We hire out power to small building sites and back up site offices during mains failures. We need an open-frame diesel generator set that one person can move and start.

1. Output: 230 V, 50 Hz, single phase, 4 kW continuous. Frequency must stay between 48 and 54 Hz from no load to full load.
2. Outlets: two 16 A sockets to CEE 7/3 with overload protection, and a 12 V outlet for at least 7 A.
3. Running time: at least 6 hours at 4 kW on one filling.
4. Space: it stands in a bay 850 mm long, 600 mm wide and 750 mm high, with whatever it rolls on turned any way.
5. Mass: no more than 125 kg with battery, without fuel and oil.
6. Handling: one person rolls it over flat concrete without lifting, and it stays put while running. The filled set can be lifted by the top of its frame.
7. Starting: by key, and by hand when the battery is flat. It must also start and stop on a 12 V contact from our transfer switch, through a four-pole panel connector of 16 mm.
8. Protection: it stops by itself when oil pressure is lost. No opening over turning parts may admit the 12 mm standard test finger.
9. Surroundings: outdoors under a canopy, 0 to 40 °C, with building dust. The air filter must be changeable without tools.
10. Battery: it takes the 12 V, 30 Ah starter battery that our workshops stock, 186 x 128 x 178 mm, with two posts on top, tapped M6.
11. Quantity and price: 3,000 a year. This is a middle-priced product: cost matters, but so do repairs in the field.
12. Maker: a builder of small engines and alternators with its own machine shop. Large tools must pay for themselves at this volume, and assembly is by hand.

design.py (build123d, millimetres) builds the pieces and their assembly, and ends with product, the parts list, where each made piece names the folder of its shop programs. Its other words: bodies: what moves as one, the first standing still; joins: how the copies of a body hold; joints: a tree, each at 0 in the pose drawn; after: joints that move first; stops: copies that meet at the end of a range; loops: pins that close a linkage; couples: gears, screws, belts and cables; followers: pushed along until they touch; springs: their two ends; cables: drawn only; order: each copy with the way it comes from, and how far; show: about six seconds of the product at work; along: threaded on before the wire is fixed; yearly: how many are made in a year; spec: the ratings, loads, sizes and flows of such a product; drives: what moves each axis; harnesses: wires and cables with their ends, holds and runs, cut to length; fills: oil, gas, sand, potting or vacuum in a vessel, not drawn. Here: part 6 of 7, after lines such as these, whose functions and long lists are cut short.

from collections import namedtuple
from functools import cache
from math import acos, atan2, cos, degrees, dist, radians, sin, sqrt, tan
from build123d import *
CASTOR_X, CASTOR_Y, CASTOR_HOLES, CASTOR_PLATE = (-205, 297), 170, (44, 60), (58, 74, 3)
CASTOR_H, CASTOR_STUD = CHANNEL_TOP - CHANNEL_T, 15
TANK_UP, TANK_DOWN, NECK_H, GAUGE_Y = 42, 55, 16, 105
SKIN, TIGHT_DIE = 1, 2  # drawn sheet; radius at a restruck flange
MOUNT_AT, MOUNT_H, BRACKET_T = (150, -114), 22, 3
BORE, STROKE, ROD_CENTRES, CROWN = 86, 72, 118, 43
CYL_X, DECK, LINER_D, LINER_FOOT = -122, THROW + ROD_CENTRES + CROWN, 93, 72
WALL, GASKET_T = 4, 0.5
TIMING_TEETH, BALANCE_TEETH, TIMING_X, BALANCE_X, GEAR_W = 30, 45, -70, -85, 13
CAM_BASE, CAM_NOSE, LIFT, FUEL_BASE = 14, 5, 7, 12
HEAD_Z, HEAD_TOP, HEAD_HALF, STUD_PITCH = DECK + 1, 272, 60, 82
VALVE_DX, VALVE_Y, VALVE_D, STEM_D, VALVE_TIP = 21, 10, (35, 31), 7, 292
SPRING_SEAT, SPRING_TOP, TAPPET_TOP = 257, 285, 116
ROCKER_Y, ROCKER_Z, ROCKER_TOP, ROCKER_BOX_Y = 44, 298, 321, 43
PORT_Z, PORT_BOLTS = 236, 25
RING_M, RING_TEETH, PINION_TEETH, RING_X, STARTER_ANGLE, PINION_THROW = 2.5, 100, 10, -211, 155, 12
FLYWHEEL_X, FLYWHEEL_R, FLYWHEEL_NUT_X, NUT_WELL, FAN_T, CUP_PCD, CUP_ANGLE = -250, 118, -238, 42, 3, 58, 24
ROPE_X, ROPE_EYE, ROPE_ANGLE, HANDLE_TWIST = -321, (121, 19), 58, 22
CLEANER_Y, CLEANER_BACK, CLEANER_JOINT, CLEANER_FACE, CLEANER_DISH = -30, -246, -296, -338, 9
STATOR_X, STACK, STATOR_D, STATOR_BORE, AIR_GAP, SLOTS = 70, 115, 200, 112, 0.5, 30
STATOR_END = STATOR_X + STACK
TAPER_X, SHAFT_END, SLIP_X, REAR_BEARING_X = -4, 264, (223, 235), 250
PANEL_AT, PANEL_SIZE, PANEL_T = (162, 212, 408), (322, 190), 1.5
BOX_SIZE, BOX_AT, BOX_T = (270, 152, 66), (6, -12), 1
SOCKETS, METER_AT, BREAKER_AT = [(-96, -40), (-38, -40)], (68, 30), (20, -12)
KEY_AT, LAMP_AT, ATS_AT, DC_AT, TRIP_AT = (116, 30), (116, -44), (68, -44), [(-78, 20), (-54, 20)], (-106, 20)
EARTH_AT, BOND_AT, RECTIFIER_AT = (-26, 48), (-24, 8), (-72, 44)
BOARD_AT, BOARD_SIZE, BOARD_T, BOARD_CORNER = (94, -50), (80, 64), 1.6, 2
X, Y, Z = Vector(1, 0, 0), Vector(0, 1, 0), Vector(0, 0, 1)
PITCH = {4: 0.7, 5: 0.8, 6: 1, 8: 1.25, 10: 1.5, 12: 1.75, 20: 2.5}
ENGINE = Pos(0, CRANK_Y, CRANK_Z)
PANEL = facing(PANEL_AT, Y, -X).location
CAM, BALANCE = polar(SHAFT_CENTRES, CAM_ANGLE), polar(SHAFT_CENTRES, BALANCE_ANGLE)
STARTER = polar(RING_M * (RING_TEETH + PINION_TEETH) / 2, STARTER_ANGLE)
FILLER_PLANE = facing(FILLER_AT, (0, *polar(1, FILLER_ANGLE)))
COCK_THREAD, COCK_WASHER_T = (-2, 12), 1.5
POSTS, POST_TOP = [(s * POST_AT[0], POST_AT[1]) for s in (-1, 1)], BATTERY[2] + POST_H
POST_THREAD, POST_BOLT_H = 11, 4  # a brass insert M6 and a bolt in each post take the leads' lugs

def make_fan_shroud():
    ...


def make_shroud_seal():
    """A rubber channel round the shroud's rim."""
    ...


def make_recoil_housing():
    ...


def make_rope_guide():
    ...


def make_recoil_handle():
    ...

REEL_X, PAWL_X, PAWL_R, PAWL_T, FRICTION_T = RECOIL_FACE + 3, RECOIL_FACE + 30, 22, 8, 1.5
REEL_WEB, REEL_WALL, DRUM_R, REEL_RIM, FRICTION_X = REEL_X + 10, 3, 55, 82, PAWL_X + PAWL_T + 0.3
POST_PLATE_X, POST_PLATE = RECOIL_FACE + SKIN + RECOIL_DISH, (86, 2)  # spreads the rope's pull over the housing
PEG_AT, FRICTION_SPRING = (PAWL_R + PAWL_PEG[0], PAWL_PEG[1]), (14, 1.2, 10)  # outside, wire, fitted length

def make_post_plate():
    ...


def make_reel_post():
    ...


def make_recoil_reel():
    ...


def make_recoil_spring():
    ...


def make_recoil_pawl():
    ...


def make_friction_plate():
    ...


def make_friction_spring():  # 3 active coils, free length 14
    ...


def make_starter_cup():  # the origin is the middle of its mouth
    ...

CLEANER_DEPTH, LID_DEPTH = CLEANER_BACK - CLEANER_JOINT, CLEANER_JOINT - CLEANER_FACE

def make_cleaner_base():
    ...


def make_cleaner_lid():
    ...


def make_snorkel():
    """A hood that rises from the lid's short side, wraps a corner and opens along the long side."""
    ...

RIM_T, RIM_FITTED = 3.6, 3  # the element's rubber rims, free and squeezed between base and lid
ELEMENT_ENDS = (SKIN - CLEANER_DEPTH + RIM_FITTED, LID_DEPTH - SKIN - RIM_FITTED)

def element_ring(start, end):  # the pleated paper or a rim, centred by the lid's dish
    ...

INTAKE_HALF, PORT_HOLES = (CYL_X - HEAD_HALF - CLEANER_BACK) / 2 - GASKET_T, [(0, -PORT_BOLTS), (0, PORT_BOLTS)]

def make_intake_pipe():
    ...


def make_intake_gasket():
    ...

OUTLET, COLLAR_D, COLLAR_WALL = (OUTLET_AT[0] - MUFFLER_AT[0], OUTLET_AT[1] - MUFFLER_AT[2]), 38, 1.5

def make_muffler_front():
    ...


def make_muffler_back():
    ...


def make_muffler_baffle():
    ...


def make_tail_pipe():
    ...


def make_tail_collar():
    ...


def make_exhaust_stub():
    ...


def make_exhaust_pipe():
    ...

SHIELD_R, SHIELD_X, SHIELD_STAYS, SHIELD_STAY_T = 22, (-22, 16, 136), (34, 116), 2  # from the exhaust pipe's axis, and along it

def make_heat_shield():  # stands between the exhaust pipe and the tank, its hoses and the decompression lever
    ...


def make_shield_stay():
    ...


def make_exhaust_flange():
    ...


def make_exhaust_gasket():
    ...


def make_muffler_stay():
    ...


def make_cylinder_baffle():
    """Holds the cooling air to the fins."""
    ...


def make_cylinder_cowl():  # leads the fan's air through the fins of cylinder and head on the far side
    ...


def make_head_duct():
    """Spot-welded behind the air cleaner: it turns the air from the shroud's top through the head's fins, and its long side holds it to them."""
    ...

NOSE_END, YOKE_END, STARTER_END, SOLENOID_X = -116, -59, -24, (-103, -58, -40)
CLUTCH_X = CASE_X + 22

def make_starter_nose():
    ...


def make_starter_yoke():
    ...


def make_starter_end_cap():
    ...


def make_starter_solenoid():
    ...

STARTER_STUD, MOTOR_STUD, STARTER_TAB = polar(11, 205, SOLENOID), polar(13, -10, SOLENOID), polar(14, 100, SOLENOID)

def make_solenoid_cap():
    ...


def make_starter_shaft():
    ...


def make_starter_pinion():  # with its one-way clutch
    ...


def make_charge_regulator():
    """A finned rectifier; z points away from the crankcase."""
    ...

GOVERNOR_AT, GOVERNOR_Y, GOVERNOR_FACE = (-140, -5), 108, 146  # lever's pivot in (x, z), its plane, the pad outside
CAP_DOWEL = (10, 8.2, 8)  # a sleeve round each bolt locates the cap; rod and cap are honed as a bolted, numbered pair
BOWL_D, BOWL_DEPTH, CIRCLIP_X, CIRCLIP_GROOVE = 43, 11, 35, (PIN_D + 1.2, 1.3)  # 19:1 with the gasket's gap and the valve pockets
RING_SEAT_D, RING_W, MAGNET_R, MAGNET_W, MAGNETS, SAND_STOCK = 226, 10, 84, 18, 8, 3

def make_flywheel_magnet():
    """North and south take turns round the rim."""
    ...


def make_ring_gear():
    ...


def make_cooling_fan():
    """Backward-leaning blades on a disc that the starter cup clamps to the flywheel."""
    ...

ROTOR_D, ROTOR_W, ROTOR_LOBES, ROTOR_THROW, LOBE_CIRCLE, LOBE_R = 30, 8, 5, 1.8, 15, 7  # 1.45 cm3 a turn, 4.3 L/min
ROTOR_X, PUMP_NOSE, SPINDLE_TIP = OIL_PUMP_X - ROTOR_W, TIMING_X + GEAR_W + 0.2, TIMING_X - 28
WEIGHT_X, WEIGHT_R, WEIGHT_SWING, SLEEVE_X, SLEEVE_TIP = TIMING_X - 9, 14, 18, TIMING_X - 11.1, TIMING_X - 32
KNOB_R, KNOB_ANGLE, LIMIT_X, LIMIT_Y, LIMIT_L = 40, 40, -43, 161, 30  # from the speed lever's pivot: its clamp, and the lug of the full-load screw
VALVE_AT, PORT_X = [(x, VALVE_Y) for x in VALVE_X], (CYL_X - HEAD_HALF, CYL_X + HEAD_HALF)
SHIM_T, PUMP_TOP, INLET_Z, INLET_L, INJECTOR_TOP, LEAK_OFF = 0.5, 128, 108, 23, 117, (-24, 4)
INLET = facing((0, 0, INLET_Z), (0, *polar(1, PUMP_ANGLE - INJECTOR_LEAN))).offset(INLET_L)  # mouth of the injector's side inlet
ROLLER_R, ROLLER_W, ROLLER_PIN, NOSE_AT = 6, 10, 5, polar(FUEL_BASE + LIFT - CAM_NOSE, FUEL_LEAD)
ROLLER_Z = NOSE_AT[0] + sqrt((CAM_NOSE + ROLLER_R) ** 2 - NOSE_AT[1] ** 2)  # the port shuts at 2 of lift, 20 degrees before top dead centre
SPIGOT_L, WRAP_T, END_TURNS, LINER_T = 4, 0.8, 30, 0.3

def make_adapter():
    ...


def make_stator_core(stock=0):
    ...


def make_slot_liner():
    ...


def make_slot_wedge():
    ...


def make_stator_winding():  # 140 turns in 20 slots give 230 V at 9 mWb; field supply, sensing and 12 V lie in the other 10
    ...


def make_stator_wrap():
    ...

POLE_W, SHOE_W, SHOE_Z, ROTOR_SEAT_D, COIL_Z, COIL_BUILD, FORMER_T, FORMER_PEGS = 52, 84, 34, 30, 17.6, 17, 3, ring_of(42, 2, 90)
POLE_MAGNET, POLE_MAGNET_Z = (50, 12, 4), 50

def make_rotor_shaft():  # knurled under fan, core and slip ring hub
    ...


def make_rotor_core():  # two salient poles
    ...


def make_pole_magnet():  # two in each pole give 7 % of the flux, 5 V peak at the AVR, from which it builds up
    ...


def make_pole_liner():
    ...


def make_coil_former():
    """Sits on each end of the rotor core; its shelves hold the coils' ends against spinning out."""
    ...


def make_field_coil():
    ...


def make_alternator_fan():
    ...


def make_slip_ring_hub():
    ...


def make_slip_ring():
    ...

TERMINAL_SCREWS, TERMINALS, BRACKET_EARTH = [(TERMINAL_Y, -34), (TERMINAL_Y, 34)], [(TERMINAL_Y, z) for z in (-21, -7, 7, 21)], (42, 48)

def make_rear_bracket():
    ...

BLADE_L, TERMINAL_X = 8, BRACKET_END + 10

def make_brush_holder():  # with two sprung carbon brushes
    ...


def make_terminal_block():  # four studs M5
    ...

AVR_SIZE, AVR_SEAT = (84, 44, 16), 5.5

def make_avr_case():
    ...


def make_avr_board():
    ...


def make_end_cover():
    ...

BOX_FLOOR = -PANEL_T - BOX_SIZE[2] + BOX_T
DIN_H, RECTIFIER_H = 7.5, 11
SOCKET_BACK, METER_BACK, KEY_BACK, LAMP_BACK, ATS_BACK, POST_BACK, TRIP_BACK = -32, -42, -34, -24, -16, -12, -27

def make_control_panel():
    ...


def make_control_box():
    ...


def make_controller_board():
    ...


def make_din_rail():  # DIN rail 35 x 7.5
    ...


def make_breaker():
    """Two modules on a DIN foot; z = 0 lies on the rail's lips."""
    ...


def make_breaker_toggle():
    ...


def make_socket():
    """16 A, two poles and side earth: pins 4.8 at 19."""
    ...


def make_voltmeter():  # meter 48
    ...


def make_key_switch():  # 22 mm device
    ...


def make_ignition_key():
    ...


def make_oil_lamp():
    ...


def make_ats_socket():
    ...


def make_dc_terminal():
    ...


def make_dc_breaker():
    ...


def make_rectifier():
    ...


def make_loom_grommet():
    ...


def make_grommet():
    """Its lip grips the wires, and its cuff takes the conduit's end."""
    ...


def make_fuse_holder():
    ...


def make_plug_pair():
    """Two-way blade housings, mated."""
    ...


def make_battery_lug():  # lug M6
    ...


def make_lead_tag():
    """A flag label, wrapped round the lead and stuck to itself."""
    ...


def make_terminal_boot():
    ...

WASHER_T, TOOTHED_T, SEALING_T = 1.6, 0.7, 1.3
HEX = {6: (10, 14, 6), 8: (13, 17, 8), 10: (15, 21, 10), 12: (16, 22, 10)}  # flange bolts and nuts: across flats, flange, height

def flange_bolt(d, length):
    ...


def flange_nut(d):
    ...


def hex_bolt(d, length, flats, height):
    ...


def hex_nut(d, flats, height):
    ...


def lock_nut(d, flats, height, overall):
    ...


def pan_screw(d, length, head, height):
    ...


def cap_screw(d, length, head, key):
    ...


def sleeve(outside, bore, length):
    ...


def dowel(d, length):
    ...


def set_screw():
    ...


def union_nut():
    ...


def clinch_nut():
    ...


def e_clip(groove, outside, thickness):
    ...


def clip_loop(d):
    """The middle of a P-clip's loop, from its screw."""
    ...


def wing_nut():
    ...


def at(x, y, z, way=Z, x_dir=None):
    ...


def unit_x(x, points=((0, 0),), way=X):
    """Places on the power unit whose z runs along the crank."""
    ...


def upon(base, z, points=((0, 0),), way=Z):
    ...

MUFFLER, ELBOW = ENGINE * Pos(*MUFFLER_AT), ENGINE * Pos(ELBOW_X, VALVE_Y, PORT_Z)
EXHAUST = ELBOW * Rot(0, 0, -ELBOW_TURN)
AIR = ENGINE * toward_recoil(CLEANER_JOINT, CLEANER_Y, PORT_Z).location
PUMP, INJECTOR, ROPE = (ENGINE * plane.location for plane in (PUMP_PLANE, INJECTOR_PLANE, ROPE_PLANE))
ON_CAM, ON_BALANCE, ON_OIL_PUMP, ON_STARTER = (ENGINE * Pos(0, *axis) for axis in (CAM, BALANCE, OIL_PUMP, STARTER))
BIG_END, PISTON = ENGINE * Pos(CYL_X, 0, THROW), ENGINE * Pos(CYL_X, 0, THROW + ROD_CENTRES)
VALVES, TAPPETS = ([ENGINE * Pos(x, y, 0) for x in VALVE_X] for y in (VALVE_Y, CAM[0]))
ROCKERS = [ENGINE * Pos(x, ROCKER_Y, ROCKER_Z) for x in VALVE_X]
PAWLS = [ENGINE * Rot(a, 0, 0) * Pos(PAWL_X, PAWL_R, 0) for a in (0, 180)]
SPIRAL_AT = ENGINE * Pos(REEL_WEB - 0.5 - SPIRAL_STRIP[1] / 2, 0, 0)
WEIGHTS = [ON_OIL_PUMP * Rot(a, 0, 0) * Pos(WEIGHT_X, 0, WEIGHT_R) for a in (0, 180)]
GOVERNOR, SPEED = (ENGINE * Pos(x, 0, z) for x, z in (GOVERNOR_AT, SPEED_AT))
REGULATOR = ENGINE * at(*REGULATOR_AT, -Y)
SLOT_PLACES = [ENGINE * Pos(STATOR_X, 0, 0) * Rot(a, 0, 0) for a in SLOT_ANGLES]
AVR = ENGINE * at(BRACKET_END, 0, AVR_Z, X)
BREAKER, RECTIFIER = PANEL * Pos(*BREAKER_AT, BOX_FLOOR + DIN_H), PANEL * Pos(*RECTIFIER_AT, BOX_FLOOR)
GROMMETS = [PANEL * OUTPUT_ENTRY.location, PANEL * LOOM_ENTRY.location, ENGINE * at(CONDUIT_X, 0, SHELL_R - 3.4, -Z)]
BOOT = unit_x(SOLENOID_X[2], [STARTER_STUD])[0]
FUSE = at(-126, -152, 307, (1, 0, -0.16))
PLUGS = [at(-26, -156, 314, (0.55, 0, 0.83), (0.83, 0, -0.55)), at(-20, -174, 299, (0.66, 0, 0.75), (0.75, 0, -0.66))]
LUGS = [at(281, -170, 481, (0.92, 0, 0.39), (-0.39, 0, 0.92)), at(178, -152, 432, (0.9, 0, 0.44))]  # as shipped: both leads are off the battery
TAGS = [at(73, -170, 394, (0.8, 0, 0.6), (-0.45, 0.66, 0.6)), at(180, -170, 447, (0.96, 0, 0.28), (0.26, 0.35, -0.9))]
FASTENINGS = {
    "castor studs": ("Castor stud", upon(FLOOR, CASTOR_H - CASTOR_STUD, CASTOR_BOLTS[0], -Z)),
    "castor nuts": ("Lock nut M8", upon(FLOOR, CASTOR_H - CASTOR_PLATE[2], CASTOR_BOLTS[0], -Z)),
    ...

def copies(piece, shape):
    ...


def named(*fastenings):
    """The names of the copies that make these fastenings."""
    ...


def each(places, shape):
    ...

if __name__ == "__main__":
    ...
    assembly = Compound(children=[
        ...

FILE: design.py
        *each([ENGINE * Rot(360 * k / MAGNETS, 0, 0) for k in range(MAGNETS)], make_flywheel_magnet()),  # Flywheel magnet
        ENGINE * Pos(RING_X, 0, 0) * make_ring_gear(),  # Ring gear-1
        ENGINE * Pos(FLYWHEEL_X, 0, 0) * make_cooling_fan(),  # Cooling fan-1
        unit_x(PAWL_X + 1)[0] * Rot(0, 0, CUP_ANGLE) * make_starter_cup(),  # Starter cup-1
        ENGINE * make_fan_shroud(),  # Fan shroud-1
        ENGINE * make_shroud_seal(),  # Shroud seal-1
        ENGINE * make_recoil_housing(),  # Recoil housing-1
        ENGINE * Pos(POST_PLATE_X, 0, 0) * make_post_plate(),  # Post plate-1
        ENGINE * make_reel_post(),  # Reel post-1
        ENGINE * make_recoil_reel(),  # Recoil reel-1
        SPIRAL_AT * make_recoil_spring(),  # Recoil spring-1
        *each(PAWLS, make_recoil_pawl()),  # Recoil pawl
        *each(unit_x(FRICTION_X - FRICTION_SPRING[2]), make_friction_spring()),  # Friction spring
        ENGINE * Pos(FRICTION_X, 0, 0) * make_friction_plate(),  # Friction plate-1
        ROPE * make_rope_guide(),  # Rope guide-1
        ROPE * Rot(0, 0, HANDLE_TWIST) * make_recoil_handle(),  # Recoil handle-1
        ENGINE * make_starter_nose(),  # Starter nose-1
        ENGINE * make_starter_yoke(),  # Starter yoke-1
        ENGINE * make_starter_end_cap(),  # Starter end cap-1
        ENGINE * make_starter_solenoid(),  # Starter solenoid-1
        ENGINE * make_solenoid_cap(),  # Solenoid cap-1
        ON_STARTER * make_starter_shaft(),  # Starter shaft-1
        *each(unit_x(CLUTCH_X, [STARTER]), sleeve(34.9, 14, 5)),  # Shift collar
        ON_STARTER * make_starter_pinion(),  # Starter pinion-1
        REGULATOR * make_charge_regulator(),  # Charge regulator-1
        ENGINE * make_cylinder_baffle(),  # Cylinder baffle-1
        ENGINE * make_cylinder_cowl(),  # Cylinder cowl-1
        ENGINE * make_head_duct(),  # Head duct-1
        *each([ENGINE * Pos(x, VALVE_Y, PORT_Z) for x in (PORT_X[0] - GASKET_T, CLEANER_BACK)], make_intake_gasket()),  # Intake gasket
        ENGINE * Pos(CLEANER_BACK + GASKET_T + INTAKE_HALF, VALVE_Y, PORT_Z) * make_intake_pipe(),  # Intake pipe-1
        AIR * make_cleaner_base(),  # Cleaner base-1
        AIR * Pos(0, 0, 100 - CLEANER_DEPTH) * sleeve(6, 0, -100),  # Cleaner stud-1
        AIR * element_ring(*ELEMENT_ENDS),  # Filter element-1
        *each([AIR * at(0, 0, z, way) for z, way in zip(ELEMENT_ENDS, (-Z, Z))], element_ring(0, RIM_T)),  # Element rim
        AIR * make_cleaner_lid(),  # Cleaner lid-1
        *each([AIR * Pos(0, 0, SKIN) * Rot(0, 0, a) for a in (0, 180)], make_snorkel()),  # Snorkel
        MUFFLER * make_muffler_front(),  # Muffler front-1
        MUFFLER * make_muffler_back(),  # Muffler back-1
        *each([MUFFLER * Pos(x, 0, 0) for x in (-35, 40)], make_muffler_baffle()),  # Muffler baffle
        MUFFLER * Pos(OUTLET[0], 0, OUTLET[1]) * make_tail_pipe(),  # Tail pipe-1
        MUFFLER * Pos(OUTLET[0], 0, OUTLET[1]) * make_tail_collar(),  # Tail collar-1
        ELBOW * make_exhaust_stub(),  # Exhaust stub-1
        EXHAUST * make_exhaust_pipe(),  # Exhaust pipe-1
        *each([EXHAUST * Pos(x, 0, 0) for x in SHIELD_STAYS], make_shield_stay()),  # Shield stay
        EXHAUST * make_heat_shield(),  # Heat shield-1
        ENGINE * Pos(CYL_X + HEAD_HALF + 1, VALVE_Y, PORT_Z) * make_exhaust_flange(),  # Exhaust flange-1
        ENGINE * Pos(CYL_X + HEAD_HALF, VALVE_Y, PORT_Z) * make_exhaust_gasket(),  # Exhaust gasket-1
        ENGINE * Pos(CYL_X, 0, 0) * make_muffler_stay(),  # Muffler stay-1

        ENGINE * make_adapter(),  # Adapter-1
        ENGINE * make_rotor_shaft(),  # Rotor shaft-1
        ENGINE * Pos(STATOR_X, 0, 0) * make_rotor_core(),  # Rotor core-1
        *each([ENGINE * Pos(STATOR_X, 0, 0) * Rot(a, 0, 0) for a in (0, 180)], make_field_coil()),  # Field coil
        *each([ENGINE * Pos(STATOR_X, 0, 0) * Rot(a, 0, 0) for a in (0, 180)], make_pole_liner()),  # Pole liner
        *each([ENGINE * Rot(a, 0, 0) * Pos(STATOR_X + STACK * k / 4, 0, POLE_MAGNET_Z) for a in (0, 180) for k in (1, 3)], make_pole_magnet()),  # Pole magnet
        *each([ENGINE * Pos(x, 0, 0) * Rot(0, 0, a) for x, a in ((STATOR_X, 180), (STATOR_END, 0))], make_coil_former()),  # Coil former
        ENGINE * make_alternator_fan(),  # Alternator fan-1
        ENGINE * make_slip_ring_hub(),  # Slip ring hub-1
        *each([unit_x(x)[0] for x in SLIP_X], make_slip_ring()),  # Slip ring
        *each(unit_x(REAR_BEARING_X), sleeve(47, 28.8, 14)),  # Rotor bearing outer
        *each(unit_x(REAR_BEARING_X), sleeve(28.6, 20, 14)),  # Rotor bearing inner
        ENGINE * Pos(STATOR_X, 0, 0) * make_stator_core(),  # Stator core-1
        *each(SLOT_PLACES, make_slot_liner()),  # Slot liner
        *each(SLOT_PLACES, make_slot_wedge()),  # Slot wedge
        ENGINE * Pos(STATOR_X, 0, 0) * make_stator_winding(),  # Stator winding-1
        ENGINE * Pos(STATOR_X, 0, 0) * make_stator_wrap(),  # Stator wrap-1
        ENGINE * make_rear_bracket(),  # Rear bracket-1
        ENGINE * make_brush_holder(),  # Brush holder-1
        ENGINE * make_terminal_block(),  # Terminal block-1
        AVR * make_avr_case(),  # AVR case-1
        AVR * Pos(0, 0, AVR_SEAT) * make_avr_board(),  # AVR board-1
        ENGINE * make_end_cover(),  # End cover-1

        PANEL * make_control_panel(),  # Control panel-1
        PANEL * make_control_box(),  # Control box-1
        *each(GROMMETS[::2], make_grommet()),  # Grommet
        GROMMETS[1] * make_loom_grommet(),  # Loom grommet-1
        BREAKER * Pos(0, 0, -DIN_H) * make_din_rail(),  # DIN rail-1
        BREAKER * make_breaker(),  # Breaker-1
        BREAKER * Pos(0, 0, 60) * make_breaker_toggle(),  # Breaker toggle-1
        PANEL * Pos(*BOARD_AT, BOX_FLOOR - BOX_T + 8) * make_controller_board(),  # Controller board-1
        *each(upon(PANEL, 0, SOCKETS), make_socket()),  # Socket
        PANEL * Pos(*METER_AT) * make_voltmeter(),  # Voltmeter-1
        PANEL * Pos(*KEY_AT) * make_key_switch(),  # Key switch-1
        PANEL * Pos(*KEY_AT) * make_ignition_key(),  # Ignition key-1
        PANEL * Pos(*LAMP_AT) * make_oil_lamp(),  # Oil lamp-1
        PANEL * Pos(*ATS_AT) * make_ats_socket(),  # ATS socket-1
        PANEL * Pos(*DC_AT[0]) * make_dc_terminal(),  # Plus terminal-1
        PANEL * Pos(*DC_AT[1]) * make_dc_terminal(),  # Minus terminal-1
        PANEL * Pos(*TRIP_AT) * make_dc_breaker(),  # DC breaker-1
        RECTIFIER * make_rectifier(),  # Rectifier-1
        PANEL * at(*BOND_AT, 0, -Z) * sleeve(6, 0, 16),  # Bonding stud-1
        PANEL * Pos(*EARTH_AT, -PANEL_T) * sleeve(6, 0, 20),  # Earth stud-1

        FUSE * make_fuse_holder(),  # Fuse holder-1
        *each(PLUGS, make_plug_pair()),  # Plug pair
        *each(LUGS, make_battery_lug()),  # Battery lug
        *each(TAGS, make_lead_tag()),  # Lead tag
        BOOT * make_terminal_boot(),  # Terminal boot-1

        *copies("Bolt M6x8", flange_bolt(6, 8)),  # Bolt M6x8
        *copies("Bolt M6x12", flange_bolt(6, 12)),  # Bolt M6x12
        *copies("Bolt M6x16", flange_bolt(6, 16)),  # Bolt M6x16
        *copies("Bolt M6x20", flange_bolt(6, 20)),  # Bolt M6x20
        *copies("Bolt M6x60", flange_bolt(6, 60)),  # Bolt M6x60
        *copies("Bolt M6x80", flange_bolt(6, 80)),  # Bolt M6x80
        *copies("Bolt M8x20", flange_bolt(8, 20)),  # Bolt M8x20
        *copies("Bolt M8x25", flange_bolt(8, 25)),  # Bolt M8x25
        *copies("Bolt M8x160", flange_bolt(8, 160)),  # Bolt M8x160
        *copies("Bolt M10x20", flange_bolt(10, 20)),  # Bolt M10x20
        *copies("Bolt M10x25", flange_bolt(10, 25)),  # Bolt M10x25
        *copies("Bolt M10x250", flange_bolt(10, 250)),  # Bolt M10x250
        *copies("Bolt M12x12", flange_bolt(12, 12)),  # Bolt M12x12
        *copies("Hex bolt M5x30", hex_bolt(5, LIMIT_L, 8, 3.5)),  # Hex bolt M5x30
        *copies("Hex bolt M6x8", hex_bolt(6, 8, 10, POST_BOLT_H)),  # Hex bolt M6x8
        *copies("Hex bolt M8x16", hex_bolt(8, 16, 13, 5.3)),  # Hex bolt M8x16
        *copies("Gallery plug", set_screw()),  # Gallery plug
        *copies("Dowel 3x14", dowel(3, 14)),  # Dowel 3x14
        *copies("Dowel 3x16", dowel(3, 16)),  # Dowel 3x16
        *copies("Dowel 4x16", dowel(4, 16)),  # Dowel 4x16
        *copies("Dowel 6x14", dowel(6, 14)),  # Dowel 6x14
        *copies("Dowel 8x16", dowel(8, 16)),  # Dowel 8x16
        *copies("Dowel sleeve", sleeve(*CAP_DOWEL)),  # Dowel sleeve
        *copies("Drain washer", sleeve(18, 12.2, 1.5)),  # Drain washer
        *copies("Toothed washer M5", sleeve(10, 5.3, TOOTHED_T)),  # Toothed washer M5
        *copies("Toothed washer M6", sleeve(11, 6.4, TOOTHED_T)),  # Toothed washer M6
        *copies("Hex nut M4", hex_nut(4, 7, 3.2)),  # Hex nut M4
        *copies("Hex nut M5", hex_nut(5, 8, 4.7)),  # Hex nut M5
        *copies("Lock nut M5", lock_nut(5, 8, 4.7, 6.2)),  # Lock nut M5
        *copies("Lock nut M6", lock_nut(6, 10, 5.2, 7)),  # Lock nut M6
        *copies("Lock nut M8", lock_nut(8, 13, 6.8, 9.2)),  # Lock nut M8
        *copies("Castor stud", sleeve(8, 0, -CASTOR_STUD)),  # Castor stud
        *copies("Union nut", union_nut()),  # Union nut
        *copies("Rod bolt", cap_screw(8, 35, 13, 6)),  # Rod bolt
        *copies("Head stud", sleeve(10, 0, -115)),  # Head stud
        *copies("Leg stud", sleeve(8, 0, -16)),  # Leg stud
        *copies("Nut M6", flange_nut(6)),  # Nut M6
        *copies("Nut M8", flange_nut(8)),  # Nut M8
        *copies("Nut M10", flange_nut(10)),  # Nut M10
        *copies("Thin nut M6", hex_nut(6, 10, 3)),  # Thin nut M6
        *copies("Thin nut M10", hex_nut(10, 16, 5)),  # Thin nut M10
        *copies("Thin nut M16", hex_nut(16, 24, 8)),  # Thin nut M16
        *copies("Thin nut M22", hex_nut(22, 27, 5)),  # Thin nut M22
        *copies("Flywheel nut", hex_nut(16, 24, 16)),  # Flywheel nut
        *copies("Flywheel washer", sleeve(38, 17, 5)),  # Flywheel washer
        *copies("Wide washer", sleeve(18, 6.4, WASHER_T)),  # Wide washer
        *copies("Sealing washer", sleeve(18, 6, SEALING_T + 0.2)),  # Sealing washer
        *copies("Washer M6", sleeve(12, 6.4, WASHER_T)),  # Washer M6
        *copies("Wing nut", wing_nut()),  # Wing nut
        *copies("Clinch nut", clinch_nut()),  # Clinch nut
        *copies("E-clip", e_clip(9, 18.5, 1.1)),  # E-clip
        *copies("Clevis clip", e_clip(3.2, 7, 0.6)),  # Clevis clip
        *copies("Screw M5x12", pan_screw(5, 12, 9.5, 3.7)),  # Screw M5x12
        *copies("Screw M3x6", pan_screw(3, 6, 5.6, 2.4)),  # Screw M3x6
        *copies("Sheet screw", pan_screw(4.2, 9.5, 8, 3.4)),  # Sheet screw
        *copies("Rectifier screw", pan_screw(4.2, 16, 8, 3.4)),  # Rectifier screw
        *copies("Socket screw", pan_screw(3.5, 13, 6.6, 2.9)),  # Socket screw
        *copies("Standoff", sleeve(4.2, 3, 8)),  # Standoff
    ])


# ================================================================ the product
def xyz(place, x=0, y=0, z=0):
    return [round(v, 4) for v in (place * Pos(x, y, z)).position]


def way_of(place, way=Z):
    return [round(v, 6) for v in (place * Pos(way)).position - place.position]


def one(*pieces):
    return [f"{piece}-1" for piece in pieces]


def many(piece, count):
    return [f"{piece}-{k + 1}" for k in range(count)]


def made(material, finish, *pieces, **more):
    return {piece: {"folder": piece.lower().replace(" ", "_"), "material": material, "finish": finish, **more} for piece in pieces}


def bought(name, finish, grams=None, material=None, **more):
    return {"bought": name, "finish": finish, **({"grams": grams} if grams else {}), **({"material": material} if material else {}), **more}


def thread(male, d, pitch, start, end):
    """start and end are heights on the piece's z, or points."""
    point = lambda p: list(p) if isinstance(p, tuple) else [0, 0, p]
    return [{"male": male, "d": d, "pitch": pitch, "from": point(start), "to": point(end)}]


def join(kind, base, *others):
    return [[other, base, kind] for other in others]


def put(names, way=None, travel=60, **more):
    step = {"put": [names] if isinstance(names, str) else names, **more}
    return step if way is None else {**step, "from": list(way), "travel": travel}


def fit(*fastenings, travel=None):
    """Steps that run each fastening in along its own axis."""
    steps = []
    for key in fastenings:
        piece, places = FASTENINGS[key]
        ways = {}
        for name, place in zip(named(key), places):
            ways.setdefault(tuple(way_of(place)), []).append(name)
        length = piece.rpartition("x")[2]
        steps += [put(names, way, travel or (int(length) + 1 if length.isdigit() else 16)) for way, names in ways.items()]
    return steps


def past_fork(x, y):
    """The way of a nut under a swivel castor's plate."""
    if abs(y) < CASTOR_Y:
        return [[0, -y / 2, 0], [0, 0, -130]]
    return [[0, 0, -130]] if x > CASTOR_X[1] else [[-28, 0, 0], [0, -y / 2, 0], [0, 0, -130]]


def group(name, *steps):
    return {"group": name, "steps": list(steps)}


def lay_group(k, shaft, wheel):
    """Both bearings are pressed on by their inner rings."""
    return group(shaft.lower(), put(f"{shaft}-1"), put(f"Shaft key-{k + 1}", Z, 10), put(f"{wheel}-1", X, 50),
                 *[put([f"Shaft bearing inner-{n}", f"Shaft bearing outer-{n}"], way, 15) for n, way in ((k, -X), (k + 2, X))])


def joint(name, kind, place, axis=X, on="frame", **more):
    return {"name": name, "type": kind, "on": on, "moves": name, "at": xyz(place), "axis": way_of(place, axis), **more}


def end(copy, by, place, out=Z, row=X, **more):
    """A wire's end at a place, leaving along out."""
    return {"on": copy, "by": by, "at": xyz(place), "out": way_of(place, Vector(out).normalized()), "row": way_of(place, row), **more}


def terminals(copy, by, place, points, out=Z, row=X, **more):
    """An end whose terminals 1, 2 and so on stand at points about a place."""
    middle = Pos(*(sum(values) / len(points) for values in zip(*points)))
    return end(copy, by, place * middle, out, row, pins={str(k): xyz(place, *p) for k, p in enumerate(points, 1)}, **more)


def clipped(clip, places, d, *names, first=1):
    """Holds in the loops of P-clips."""
    return {name: {"by": f"{clip}-{k}", "at": xyz(place, 0, *clip_loop(d)), "along": way_of(place, X)} for k, (name, place) in enumerate(zip(names, places), first)}


def led(place, *points):
    return [xyz(place, *p) for p in points]


def pin_to_pin(start, finish, size, *cores):
    """Wires between pins of the same number; each core is (net, colour, amps)."""
    return [[net, f"{start}.{k}", f"{finish}.{k}", f"{size} mm2 {colour}", amps] for k, (net, colour, amps) in enumerate(cores, 1)]


BLACK, YELLOW, HEAT_BLACK, ZINC, ALLOY, STEEL = "#121214 paint", "#f8ae08 paint", "#2b2b2d paint", "zinc steel", "aluminium", "steel"
PLASTIC, RUBBER = "black plastic", "black rubber"
BOLT_SIZES = [(6, 8), (6, 12), (6, 16), (6, 20), (6, 60), (6, 80), (8, 20), (8, 25), (8, 160), (10, 20), (10, 25), (10, 250)]
STARTER_UNIT = "pre-engaged starter motor 12 V 0.9 kW with solenoid"
FIXED_UNIT, SWIVEL_UNIT = "fixed castor 100 x 34, rubber wheel, 70 kg", "swivel castor 100 x 34 with brake, rubber wheel, 70 kg"
PUMP_UNIT = "flange-mounted injection pump with roller tappet, plunger 7, lift 7, port closed at 2, sprung control lever"
COCK_UNIT, KEY_UNIT, BREAKER_UNIT = "fuel cock M12 with filter bowl", "key switch off-on-start 12 V 15 A, 22 mm", "circuit breaker two-pole C20 230 V 4.5 kA"
ELEMENT_UNIT = "pleated paper air filter element 146 x 88 x 91 with rubber rims"
STOP_UNIT = "tubular pull solenoid actuator 12 V 24 W, 30 x 48, stroke 5, with clevis"
STARTER_PARTS = one("Starter nose", "Starter yoke", "Starter end cap", "Starter solenoid", "Solenoid cap", "Starter shaft", "Shift collar", "Starter pinion")
SIDES, WHEELS = ("inlet", "exhaust"), ("near front wheel", "far front wheel", "near rear wheel", "far rear wheel")
WHEEL_COPIES = many("Fixed wheel", 2) + many("Swivel wheel", 2)
ROCKER_SWING = round(degrees(LIFT / (CAM[0] - ROCKER_Y))) + 1
COIL_END, WINDING_END, BOND = STATOR_END + FORMER_T + COIL_BUILD, STATOR_END + END_TURNS, PANEL * Pos(*BOND_AT, -PANEL_T - TOOTHED_T)
OUTPUTS = [("DC1", "1.5 mm2 grey silicone", 9), ("L", "4 mm2 brown silicone", 21.7), ("N", "4 mm2 blue silicone", 21.7), ("DC2", "1.5 mm2 grey silicone", 9)]
EARTH_WIRE, BOX_OPEN = "4 mm2 green-yellow", named("post nuts")[0]
ROPE_PULL, REEL_R = 900, 62
GAS_WAY = [(PORT_X[0] + 4, VALVE_Y, PORT_Z), (CYL_X, 0, DECK - BOWL_DEPTH / 2), (PORT_X[1] - 4, VALVE_Y, PORT_Z)]

product = {
    "name": "Open-frame diesel generator set 230 V 5 kW",
    "yearly": 3000,

    "pieces": {
        **made("mild steel S235", BLACK, "Frame hoop", "Top tube", "Front channel", "Rear channel", "Rail tab", "Mount bracket", "Front saddle",
            "Rear saddle", "Cradle gusset", "Cradle beam", "Engine bed", "Battery leg", "Post plate", "Reel post"),
        **made("steel DC01", BLACK, "Side rail", "Panel rail", "Battery tray", "Recoil housing", "Cleaner base", "Head duct", "Cleaner lid", "Snorkel", "Control panel", "Control box"),
        **made("steel DC01", YELLOW, "Top cover", "Tank top", "Tank bottom", "Fan shroud"),
        **made("mild steel S235", YELLOW, "Tank outlet", "Return nipple"),
        **made("mild steel S235", YELLOW, "Filler neck", threads=thread(True, 60, 2, NECK_H, 4)),
        **made("steel DC01", HEAT_BLACK, "Muffler front", "Muffler back", "Muffler baffle", "Heat shield", "Shield stay"),
        **made("mild steel S235", HEAT_BLACK, "Tail pipe", "Tail collar", "Exhaust stub", "Exhaust pipe", "Exhaust flange", "Muffler stay"),
        **made("steel DC01", ZINC, "Battery bar", "Starter cup", "Friction plate", "End cover"),
        **made("steel DC01", "#8c8448 paint", "Cylinder baffle", "Cylinder cowl"),
        **made("stainless steel 430", "stainless steel", "Stator wrap"),
        **made("mild steel S235", "blackened steel", "Battery rod"),
        **made("aluminium A380", ALLOY, "Rocker cover", "Oil pump body", "Intake pipe", "Adapter", "Rear bracket"),
        **made("aluminium A356", ALLOY, "Side cover", threads=thread(False, 20, 2.5, tuple(FILLER_PLANE.origin), tuple(FILLER_PLANE.offset(-14).origin))),
        **made("aluminium A356", ALLOY, "Crankcase", "Cylinder head", "Piston"),
        **made("cast iron GJL-300", "cast iron", "Cylinder liner"),
        **made("cast iron", "cast iron", "Flywheel", "Valve guide", "Inlet seat", "Exhaust seat", "Rocker pedestal"),
        **made("alloy steel 42CrMo4", STEEL, "Crankshaft", "Connecting rod", "Rod cap", "Inlet valve", "Rocker"),
        **made("stainless steel 420", STEEL, "Exhaust valve"),
        **made("steel C45", STEEL, "Camshaft", "Balance shaft", "Crank gear", "Cam gear", "Balance drive gear", "Balance gear", "Pump gear", "Ring gear",
            "Pushrod", "Rocker shaft", "Spring retainer", "Decompression shaft", "Oil pump shaft", "Rotor shaft"),
        **made("case-hardening steel 16MnCr5", STEEL, "Tappet"),
        **made("copper", "copper", "Head gasket", "Exhaust gasket", "Pump shim", "Slip ring"),
        **made("aramid paper", "#5d6b60 plastic", "Cover gasket", "Rocker gasket", "Intake gasket"),
        **made("rubber NBR", RUBBER, "Tank pad", "Shroud seal", "Cap gasket"),
        **made("rubber FKM", RUBBER, "Tunnel seal"),
        **made("PA6-GF30", PLASTIC, "Cooling fan", "Alternator fan", "Recoil pawl"),
        **made("PA6-GF30 V0", PLASTIC, "AVR case", "Coil former"),
        **made("polyester film", "white plastic", "Slot liner", "Pole liner"),
        **made("pultruded GRP", "#c9b978 plastic", "Slot wedge"),
        **made("PA6-GF30", "#b4531e plastic", "Recoil reel"),
        **made("PA6", "#44484e plastic", "Recoil handle"),
        **made("aluminium A380", "#d02420 paint", "Decompression lever"),
        **made("PA6-GF30", "#f2600c plastic", "Oil cap", threads=thread(True, 20, 2.5, 0.4, -12)),
        **made("bakelite", PLASTIC, "Slip ring hub"),
        **made("electrical steel M400-50A", STEEL, "Stator core", "Rotor core"),
        **made("copper winding", "copper", "Stator winding", "Field coil"),
        **made("spring steel", STEEL, "Valve spring", "Governor spring", "Return spring", "Recoil spring", "Friction spring"),
        **made("mild steel S235", ZINC, "Governor lever", "Governor arm", "Speed lever", "Control plate", "Stop link", "Pipe stay", "Foot shim"),
        **made("mild steel S235", ZINC, "Injection pipe", set=True),
        **made("free-cutting steel 11SMnPb30", STEEL, "Governor shaft", "Governor sleeve", "Pivot bush"),
        **made("sintered steel", STEEL, "Flyweight", "Weight carrier", "Inner rotor", "Outer rotor"),
        **made("FR4", "green plastic", "AVR board", "Controller board"),

        "Rubber mount": bought("bonded rubber mount 44 x 32 x 22, two studs M8", RUBBER, 85, threads=thread(True, 8, 1.25, 0, -14) + thread(True, 8, 1.25, MOUNT_H, MOUNT_H + 11)),
        "Fixed fork": bought(FIXED_UNIT, ZINC, 290),
        "Fixed wheel": bought(FIXED_UNIT, RUBBER, 230),
        "Swivel plate": bought(SWIVEL_UNIT, ZINC, 180),
        "Swivel fork": bought(SWIVEL_UNIT, ZINC, 260),
        "Brake pedal": bought(SWIVEL_UNIT, ZINC, 40),
        "Swivel wheel": bought(SWIVEL_UNIT, RUBBER, 230),
        "Cover plug": bought("blanking plug 36", RUBBER, 16, "rubber EPDM"),
        "Fuel strainer": bought("filler strainer 53 x 60", "white plastic", 12, "PA6"),
        "Fuel cap": bought("vented fuel cap M60 x 2", "chrome", 110, threads=thread(False, 60, 2, 6, NECK_H)),
        "Fuel gauge": bought("float fuel gauge, push-in", PLASTIC, 55),
        "Gauge seal": bought("tank grommet 34 x 30", RUBBER, 3, "rubber NBR"),
        "Fuel cock": bought(COCK_UNIT, ZINC, 90, threads=thread(True, 12, 1.75, *COCK_THREAD[::-1])),
        "Cock lever": bought(COCK_UNIT, PLASTIC, 8),
        "Battery": bought("lead-acid starter battery 12 V 30 Ah", "#222326 plastic", 8200, threads=[thread(False, 6, 1, (*p, POST_TOP), (*p, POST_TOP - POST_THREAD))[0] for p in POSTS]),
        "Minus cap": bought("push-on cap for battery post -", "#0e62b0 plastic", 4, "TPE"),
        "Plus cap": bought("push-on cap for battery post +", "#d01c22 plastic", 4, "TPE"),
        **{f"{name} {ring}": bought(f"BEARING {size}", STEEL) for name, size in (("Main bearing", 6308), ("Shaft bearing", 6202), ("Rotor bearing", 6204)) for ring in ("inner", "outer")},
        "Main bush": bought("flanged plain bearing bush 40 x 44 x 32 with oil groove", "bronze", 70),
        "Crank seal": bought("radial shaft seal 40 x 55 x 8", RUBBER, 14, "rubber FKM"),  # rubber over a steel case, with the 0.3 press allowance of DIN 3760
        "Shaft key": bought("parallel key DIN 6885 A 6 x 6 x 12", STEEL, 3),
        "Gear key": bought("parallel key DIN 6885 A 6 x 6 x 20", STEEL, 5),
        "Big end shell": bought("big end bearing shell 40 x 43 x 23.5", "bronze", 18),
        "Dowel sleeve": bought("ground dowel sleeve 10 x 8.2 x 8", STEEL, 1.6),
        "Small end bush": bought("wrapped bronze bearing bush 23 x 26 x 26", "bronze", 26, "phosphor bronze"),
        "Piston ring": bought("piston ring 86 x 2", "blackened steel", 14, "spring steel", flexible=True),
        "Oil ring": bought("slotted oil control piston ring 86 x 4", "blackened steel", 21, "spring steel", flexible=True),
        "Piston pin": bought("piston pin 23 x 70", STEEL, 165),
        "Pin circlip": bought("circlip DIN 472 23 x 1.2", "blackened steel", 1.2, "spring steel", flexible=True),
        "Valve collet": bought("valve collet half, stem 7", STEEL, 1),
        "Lash screw": bought("ball-end adjusting screw M6 x 23", STEEL, 5, threads=thread(True, 6, 1, 23, 4)),
        "Stem seal": bought("valve stem seal 7 x 11", RUBBER, 2, "rubber FKM"),
        "Shaft O-ring": bought("ORING 7.5x1.5", RUBBER, material="rubber FKM"),
        "Cap O-ring": bought("ORING 19x2.5", RUBBER, material="rubber NBR"),
        "Relief valve": bought("screw-in relief valve M10 x 1, opens at 4 bar", STEEL, 14, threads=thread(True, 10, 1, 0, -7)),
        "Breather": bought("screw-in breather with check valve M10 x 1", "brass", 16, threads=thread(True, 10, 1, 0, -7)),
        **{piece: bought("sealing washer DIN 7603 A 12 x 18", "copper", 2, "copper") for piece in ("Drain washer", "Cock washer")},
        "Injector washer": bought("injector sealing washer 7.3 x 15 x 1.5", "copper", 2, "copper"),
        **{f"Dowel {size}": bought(f"ISO2338 {size}", STEEL) for size in ("3x14", "3x16", "4x16", "6x14", "8x16")},
        "Oil strainer": bought("screw-in oil strainer M16 x 1.5", ZINC, 45, threads=thread(True, 16, 1.5, 0, -12)),
        "Oil switch": bought("oil pressure switch M10 x 1, 12 V, shut under 0.5 bar", "brass", 35, threads=thread(True, 10, 1, 0, -12)),
        "Injection pump": bought(PUMP_UNIT, STEEL, 380, threads=thread(True, 12, 1.5, PUMP_TOP - 11, PUMP_TOP)),
        "Pump plunger": bought(PUMP_UNIT, STEEL, 43),
        "Pump roller": bought(PUMP_UNIT, STEEL, 7),
        "Pump control": bought(PUMP_UNIT, STEEL, 6),
        "Speed knob": bought("star knob screw M6x14", "#d02420 plastic", 14, threads=thread(True, 6, 1, 0, -14)),
        "Stop solenoid": bought(STOP_UNIT, ZINC, 200),
        "Stop plunger": bought(STOP_UNIT, STEEL, 32),
        "Clevis pin": bought("clevis pin 4 x 8.5 with groove 3.2", ZINC, 1),
        "Hose clip": bought("rubber-lined P-clip DIN 3016 for hose 10", ZINC, 5),
        "Pipe clip": bought("rubber-lined P-clip DIN 3016 for pipe 6", ZINC, 4),
        "Return clip": bought("rubber-lined P-clip DIN 3016 for hose 7", ZINC, 4),
        "Lead clip": bought("rubber-lined P-clip for cable 3", ZINC, 3),
        "Loom clip": bought("rubber-lined P-clip DIN 3016 for cable 6", ZINC, 4),
        "Lead grommet": bought("oval grommet 25 x 10 for plate 5", RUBBER, 1, "silicone"),
        "Injector": bought("hole-type injector 17, opens at 20 MPa", STEEL, 210,
            threads=thread(True, 12, 1.5, tuple(INLET.offset(-11).origin), tuple(INLET.origin)) + thread(False, 6, 1, INJECTOR_TOP, INJECTOR_TOP - 8)),
        "Return banjo": bought("leak-off banjo for hose 4, with hollow screw M6 and copper rings", ZINC, 11, threads=thread(True, 6, 1, 0, -6)),
        "Charging coil": bought("flywheel charging coil 12 V 40 W", "copper", 190),
        "Flywheel magnet": bought("ferrite arc magnet R84 x R78 x 18, 32 degrees", "#303034 paint", 23),
        "Pole magnet": bought("block magnet NdFeB N38SH 50 x 12 x 4", "chrome", 18),
        "Rope guide": bought("rope eyelet 10", "blackened steel", 12),
        "Starter nose": bought(STARTER_UNIT, ALLOY, 520),
        "Starter yoke": bought(STARTER_UNIT, BLACK, 1250),
        "Starter end cap": bought(STARTER_UNIT, "copper", 260),
        "Starter solenoid": bought(STARTER_UNIT, "brass", 420),
        "Solenoid cap": bought(STARTER_UNIT, PLASTIC, 70, threads=thread(True, 8, 1.25, (SOLENOID_X[2], *STARTER_STUD), (SOLENOID_X[2] + 14, *STARTER_STUD))),
        "Starter shaft": bought(STARTER_UNIT, STEEL, 90),
        "Shift collar": bought(STARTER_UNIT, STEEL, 30),
        "Starter pinion": bought(STARTER_UNIT, STEEL, 160),
        "Charge regulator": bought("charging regulator and rectifier 12 V 5 A", ALLOY, 150),
        "Filter element": bought(ELEMENT_UNIT, "#e8d9a8 paint", 160),
        "Element rim": bought(ELEMENT_UNIT, RUBBER, 15, "rubber NBR"),
        "Brush holder": bought("brush holder with two sprung carbon brushes 5 x 8", "white plastic", 30),
        "Terminal block": bought("stud terminal block 4 x M5, 400 V 40 A", PLASTIC, 45, threads=[thread(True, 5, 0.8, (TERMINAL_X, *p), (TERMINAL_X + 10, *p))[0] for p in TERMINALS]),
        "Fuse holder": bought("in-line fuse holder with fuse 6x32, 10 A", "#dfe2ee plastic", 14),
        "Plug pair": bought("blade connector pair 6.3, two-way, 20 A", "white plastic", 9),
        "Battery lug": bought("crimp lug 16 mm2 M6", ZINC, 5),
        "Lead tag": bought("wrap-round flag tag 29 x 34", "#e6e04a plastic", 1, "PVC"),
        "Terminal boot": bought("terminal boot for M8", "#dc1e28 plastic", 4, "silicone"),
        "Grommet": bought("grommet 24 x 11 with cuff for conduit 13", RUBBER, 4, "rubber EPDM"),
        "Loom grommet": bought("grommet 24 x 8", RUBBER, 4, "rubber EPDM"),
        "DIN rail": bought("DIN rail 35 x 7.5, 60 long", ZINC, 20),
        "Breaker": bought(BREAKER_UNIT, "light grey plastic", 200),
        "Breaker toggle": bought(BREAKER_UNIT, PLASTIC, 6),
        "Socket": bought("panel socket CEE 7/3, 230 V 16 A", "#1f55a8 plastic", 50),
        "Voltmeter": bought("snap-in panel voltmeter 48, 300 V AC", PLASTIC, 70),
        "Key switch": bought(KEY_UNIT, "chrome", 70, threads=thread(True, 22, 1, 0, -14)),
        "Ignition key": bought(KEY_UNIT, PLASTIC, 15),
        "Oil lamp": bought("panel lamp red 12 V 0.3 W, M10", "red plastic", 8, threads=thread(True, 10, 0.75, 0, -12)),
        "ATS socket": bought("panel connector 4-pole 16 mm, 5 A", "chrome", 18, threads=thread(True, 16, 1, 0, -12)),
        **{f"{pole} terminal": bought(f"insulated binding post {colour} 12 V 15 A, M10", f"{colour} plastic", 12, threads=thread(True, 10, 0.75, 0, POST_BACK) + thread(True, 4, 0.7, POST_BACK, POST_BACK - 8))
           for pole, colour in (("Plus", "red"), ("Minus", "black"))},
        "DC breaker": bought("push-button thermal circuit breaker 10 A, M10", PLASTIC, 18, threads=thread(True, 10, 0.75, 0, 8)),
        "Rectifier": bought("bridge rectifier KBPC2502, 200 V 25 A", ALLOY, 22),
        **{f"Toothed washer M{d}": bought(f"toothed lock washer DIN 6798 A M{d}", ZINC, 0.3, "spring steel") for d in (5, 6)},

        **{f"Bolt M{d}x{l}": bought(f"serrated hexagon flange bolt DIN 6921 M{d}x{l}", ZINC, threads=thread(True, d, PITCH[d], min(30 - l, 0), -l)) for d, l in BOLT_SIZES},
        "Bolt M12x12": bought("drain bolt M12x12 with plain flange 22", ZINC, threads=thread(True, 12, PITCH[12], 0, -12)),
        **{f"Nut M{d}": bought(f"serrated hexagon flange nut DIN 6923 M{d}", ZINC, threads=thread(False, d, PITCH[d], 0, HEX[d][2])) for d in (6, 8, 10)},
        "Head stud": bought("double-ended stud M10x115, 10.9", "blackened steel", 70, threads=thread(True, 10, 1.5, 0, -22) + thread(True, 10, 1.5, -90, -115)),
        "Union nut": bought("union nut M12 x 1.5 for pipe 6", ZINC, 14, threads=thread(False, 12, 1.5, -9, 0)),
        "Thin nut M22": bought("panel nut M22 x 1", ZINC, 10, threads=thread(False, 22, 1, 0, 5)),
        "Flywheel nut": bought("all-metal lock nut M16 x 1.5, 24 across flats", ZINC, 33, threads=thread(False, 16, 1.5, 0, 16)),
        "Flywheel washer": bought("hardened washer 17 x 38 x 5", STEEL, 35),
        "Sealing washer": bought("rubber sealing washer 6 x 18 x 1.5", RUBBER, 0.5, "rubber NBR"),
        "Wide washer": bought("washer ISO 7093 M6", ZINC, 3),
        "Hex bolt M8x16": bought("ISO4017 M8x16", "blackened steel"),
        "Rod bolt": bought("ISO4762 M8x35", "blackened steel"),  # class 12.9
        # the studs named ROD are weld studs
        **{piece: bought(name, ZINC) for piece, name in {
            "Hex bolt M5x30": "ISO4017 M5x30", "Hex bolt M6x8": "ISO4017 M6x8", "Hex nut M4": "ISO4032 M4", "Hex nut M5": "ISO4032 M5", "Washer M6": "ISO7089 M6",
            **{f"Lock nut M{d}": f"ISO7040 M{d}" for d in (5, 6, 8)}, "Gallery plug": "ISO4026 M6x6", "Clevis clip": "DIN6799 3.2",
            "Weight pin": "ISO2338 3x18", "Cleaner stud": "ROD M6x100", "Cradle stud": "ROD M6x16", "Leg stud": "ROD M8x16", "Castor stud": "ROD M8x15",
            "Earth stud": "STUD M6x20", "Bonding stud": "STUD M6x16", "Rectifier screw": "TAPPING 4.2x16",
            "Thin nut M6": "ISO4035 M6", "Thin nut M10": "ISO4035 M10x0.75", "Thin nut M16": "ISO4035 M16x1", "Wing nut": "DIN315 M6", "Clinch nut": "CLINCH M6",
            "E-clip": "DIN6799 9", "Screw M5x12": "ISO7045 M5x12", "Screw M3x6": "ISO7045 M3x6", "Sheet screw": "TAPPING 4.2x9.5", "Socket screw": "TAPPING 3.5x13", "Standoff": "STANDOFF M3x8"}.items()},
    },
    "bodies": {
        "frame": ["Frame hoop-1"],
        "crank": one("Crankshaft", "Main bearing inner", "Balance drive gear", "Crank gear", "Flywheel", "Ring gear", "Cooling fan", "Starter cup",
            "Rotor shaft", "Rotor core", "Alternator fan", "Slip ring hub", "Rotor bearing inner")
                 + one("Shaft key", "Gear key") + many("Flywheel magnet", MAGNETS) + many("Field coil", 2) + many("Pole liner", 2) + many("Pole magnet", 4) + many("Coil former", 2) + many("Slip ring", 2)
                 + named("flywheel washer", "flywheel nut", "starter cup", "rotor"),
        "rod": one("Connecting rod", "Rod cap", "Small end bush") + many("Big end shell", 2) + named("big end", "cap dowels"),
        "piston": one("Piston", "Piston pin", "Oil ring") + many("Piston ring", 2) + many("Pin circlip", 2),
        "camshaft": one("Camshaft", "Cam gear") + ["Shaft key-2", "Shaft bearing inner-1", "Shaft bearing inner-3"],
        "balancer": one("Balance shaft", "Balance gear") + ["Shaft key-3", "Shaft bearing inner-2", "Shaft bearing inner-4"],
        "oil pump": one("Oil pump shaft", "Inner rotor", "Pump gear", "Weight carrier") + many("Weight pin", 2),
        "outer rotor": one("Outer rotor"),
        **{f"{side} tappet": [f"Tappet-{k}", f"Pushrod-{k}"] for k, side in enumerate(SIDES, 1)},  # the pushrod also rocks a little in its cup
        **{f"{side} rocker": [f"Rocker-{k}", f"Lash screw-{k}", f"Thin nut M6-{k}"] for k, side in enumerate(SIDES, 1)},
        **{f"{side} valve": [f"{side.title()} valve-1", f"Spring retainer-{k}", f"Valve collet-{2 * k - 1}", f"Valve collet-{2 * k}"] for k, side in enumerate(SIDES, 1)},
        "plunger": one("Pump plunger"),
        "pump roller": one("Pump roller"),
        **{f"flyweight {k}": [f"Flyweight-{k}"] for k in (1, 2)},
        "governor sleeve": one("Governor sleeve"),
        "governor lever": one("Governor lever", "Governor shaft", "Governor arm", "Shaft O-ring") + ["Clevis pin-2", "Clevis clip-2"]
                          + named("inner governor washer", "inner governor nut", "outer governor washer", "outer governor nut"),
        "fuel dose": one("Pump control"),
        "speed lever": one("Speed lever"),
        "stop": one("Stop plunger", "Stop link", "Clevis pin", "Clevis clip"),
        "decompressor": one("Decompression shaft", "Decompression lever") + ["Shaft O-ring-2"] + named("decompression clip", "lever pin", "spring finger"),
        "reel": one("Recoil reel"),
        "friction plate": one("Friction plate"),
        **{f"pawl {k}": [f"Recoil pawl-{k}"] for k in (1, 2)},
        "rope": one("Recoil handle"),
        "starter": one("Starter shaft"),
        "solenoid": one("Shift collar"),
        "pinion": one("Starter pinion"),
        "fuel cock": one("Cock lever"),
        "key": one("Ignition key"),
        "breaker": one("Breaker toggle"),
        "near swivel": ["Swivel fork-1"],
        "far swivel": ["Swivel fork-2"],
        "near brake": ["Brake pedal-1"],
        "far brake": ["Brake pedal-2"],
        **{wheel: [copy] for wheel, copy in zip(WHEELS, WHEEL_COPIES)},
    },
    "joins": [
        # frame, cradle and tray: MIG
        *join("weld", "Frame hoop-1", "Frame hoop-2", *many("Top tube", 2), "Rear channel-1", "Rail tab-3", "Rail tab-4", "Rail tab-5"),
        *join("weld", "Frame hoop-2", *many("Top tube", 2), "Front channel-1", *many("Rail tab", 2)),
        *join("weld", "Front channel-1", "Mount bracket-1", "Mount bracket-2", *named("castor studs")),
        *join("weld", "Rear channel-1", "Mount bracket-3", "Mount bracket-4", *named("leg studs")),
        *join("weld", "Front saddle-1", "Cradle gusset-1", "Cradle gusset-2"),
        *join("weld", "Rear saddle-1", "Cradle gusset-3", "Cradle gusset-4"),
        *join("weld", "Cradle beam-1", "Cradle gusset-1", "Cradle gusset-3", "Engine bed-1"),
        *join("weld", "Cradle beam-2", "Cradle gusset-2", "Cradle gusset-4", "Engine bed-1", "Cradle stud-1"),
        *join("weld", "Battery tray-1", "Battery leg-1"),
        # tank: seam weld; muffler: MIG; air cleaner and recoil post: projection welds
        *join("weld", "Tank top-1", "Tank bottom-1", "Filler neck-1", "Return nipple-1"),
        *join("weld", "Tank bottom-1", "Tank outlet-1"),
        *join("weld", "Muffler back-1", *one("Muffler front", "Exhaust pipe", "Muffler stay"), *many("Muffler baffle", 2)),
        *join("weld", "Muffler front-1", "Tail pipe-1", "Tail collar-1"),
        *join("weld", "Exhaust pipe-1", *many("Shield stay", 2)),
        *join("weld", "Heat shield-1", *many("Shield stay", 2)),
        *join("weld", "Exhaust stub-1", "Exhaust pipe-1", "Exhaust flange-1"),
        *join("weld", "Cleaner base-1", "Cleaner stud-1", "Head duct-1"),
        *join("weld", "Cleaner lid-1", *many("Snorkel", 2)),
        *join("weld", "Post plate-1", "Recoil housing-1", "Reel post-1"),
        *join("crimp", "Recoil housing-1", "Rope guide-1"),
        *join("press", "Side rail-1", *named("side rail nuts")),
        *join("press", "Panel rail-1", *named("panel rail nuts")),
        *join("press", "Fan shroud-1", *named("shroud nuts")),
        *join("press", "Control plate-1", *named("knob nut")),
        *join("press", named("starter stud")[0], "Terminal boot-1"),
        *join("press", "Battery-1", *one("Minus cap", "Plus cap")),
        *join("snap", "Top cover-1", "Cover plug-1"),
        *join("snap", "Crankcase-1", "Lead grommet-1"),
        *join("press", "Gauge seal-1", "Fuel gauge-1"),
        *join("snap", "Tank top-1", "Gauge seal-1"),
        # liner, valve seats and ring gear are shrunk in or on
        *join("press", "Crankcase-1", *one("Cylinder liner", "Main bearing outer", "Crank seal"), *many("Shaft bearing outer", 2), *named("cover dowels", "deck dowels")),
        *join("press", "Side cover-1", "Main bush-1", "Crank seal-2", "Shaft bearing outer-3", "Shaft bearing outer-4"),
        *join("press", "Crankshaft-1", *one("Main bearing inner", "Balance drive gear", "Crank gear")),
        *join("press", "Camshaft-1", "Cam gear-1", "Shaft bearing inner-1", "Shaft bearing inner-3"),
        *join("press", "Balance shaft-1", "Balance gear-1", "Shaft bearing inner-2", "Shaft bearing inner-4"),
        *join("press", "Connecting rod-1", "Small end bush-1", *named("cap dowels")),
        *join("press", "Oil pump shaft-1", "Inner rotor-1", "Pump gear-1", "Weight carrier-1"),
        *join("press", "Weight carrier-1", *many("Weight pin", 2)),
        *join("press", "Cylinder head-1", *many("Valve guide", 2), *one("Inlet seat", "Exhaust seat")),
        *[[f"Stem seal-{k}", f"Valve guide-{k}", "press"] for k in (1, 2)],
        *join("press", "Rocker cover-1", *named("lever stop")),
        *join("press", "Rocker pedestal-1", "Rocker shaft-1"),
        *join("press", "Decompression shaft-1", *named("lever pin", "spring finger")),
        *join("press", "Decompression lever-1", *named("lever pin")),
        *[[f"Pushrod-{k}", f"Tappet-{k}", "rests"] for k in (1, 2)],  # caught between the tappet's cup and the lash screw
        *join("press", "Flywheel-1", "Ring gear-1"),
        *join("glue", "Flywheel-1", *many("Flywheel magnet", MAGNETS)),
        *join("press", "Rotor shaft-1", *one("Rotor core", "Alternator fan", "Slip ring hub", "Rotor bearing inner")),
        *join("glue", "Slip ring hub-1", *many("Slip ring", 2)),  # epoxy
        *join("glue", "Rotor core-1", *many("Pole magnet", 4)),
        *join("glue", "Rotor core-1", *many("Pole liner", 2), *many("Coil former", 2)),  # rotor and stator are bonded by their impregnating varnish
        *join("glue", "Pole liner-1", *many("Field coil", 2)),
        *join("glue", "Stator core-1", *many("Slot liner", SLOTS)),
        *join("glue", "Stator winding-1", *many("Slot liner", SLOTS), *many("Slot wedge", SLOTS)),
        *join("glue", "AVR case-1", "AVR board-1"),  # the board is potted in its case
        *join("press", "Control panel-1", *one("Earth stud", "Bonding stud")),
        *join("snap", "Control panel-1", "Voltmeter-1"),
        *join("press", "Control box-1", *named("standoffs")),
    ],
    "joints": [
        joint("crank", "hinge", ENGINE * Pos(CYL_X, 0, 0)),
        joint("rod", "hinge", BIG_END, on="crank"),
        joint("piston", "slide", PISTON, Z, range=[-STROKE, 0]),
        joint("camshaft", "hinge", ON_CAM * Pos(CYL_X, 0, 0)),
        joint("balancer", "hinge", ON_BALANCE * Pos(CYL_X, 0, 0)),
        joint("oil pump", "hinge", ON_OIL_PUMP * Pos(TIMING_X, 0, 0)),
        joint("outer rotor", "hinge", ON_OIL_PUMP * Pos(ROTOR_X + ROTOR_W / 2, ROTOR_THROW, 0)),
        *[joint(f"{side} tappet", "slide", place * Pos(0, 0, TAPPET_TOP), Z, range=[0, LIFT]) for side, place in zip(SIDES, TAPPETS)],
        *[joint(f"{side} rocker", "hinge", place, range=[0, ROCKER_SWING]) for side, place in zip(SIDES, ROCKERS)],
        *[joint(f"{side} valve", "slide", place * Pos(0, 0, SPRING_SEAT), -Z, range=[0, LIFT + 0.5]) for side, place in zip(SIDES, VALVES)],
        joint("plunger", "slide", PUMP * Pos(0, 0, 40), Z, range=[FUEL_BASE + ROLLER_R + lift - ROLLER_Z for lift in (0, LIFT)]),
        joint("pump roller", "hinge", PUMP * Pos(0, 0, ROLLER_Z), on="plunger"),
        joint("flyweight 1", "hinge", WEIGHTS[0], Y, on="oil pump", range=[0, WEIGHT_SWING], holds_by="load"),
        joint("flyweight 2", "hinge", WEIGHTS[1], Y, on="oil pump", range=[0, WEIGHT_SWING]),
        joint("governor sleeve", "slide", ON_OIL_PUMP * Pos(SLEEVE_X, 0, 0), -X, on="oil pump", range=[0, 3]),
        joint("governor lever", "hinge", GOVERNOR * Pos(0, GOVERNOR_Y, 0), Y, range=[0, 4.5]),
        joint("fuel dose", "hinge", PUMP * Pos(0, 0, 29), -Z, range=[0, 18]),
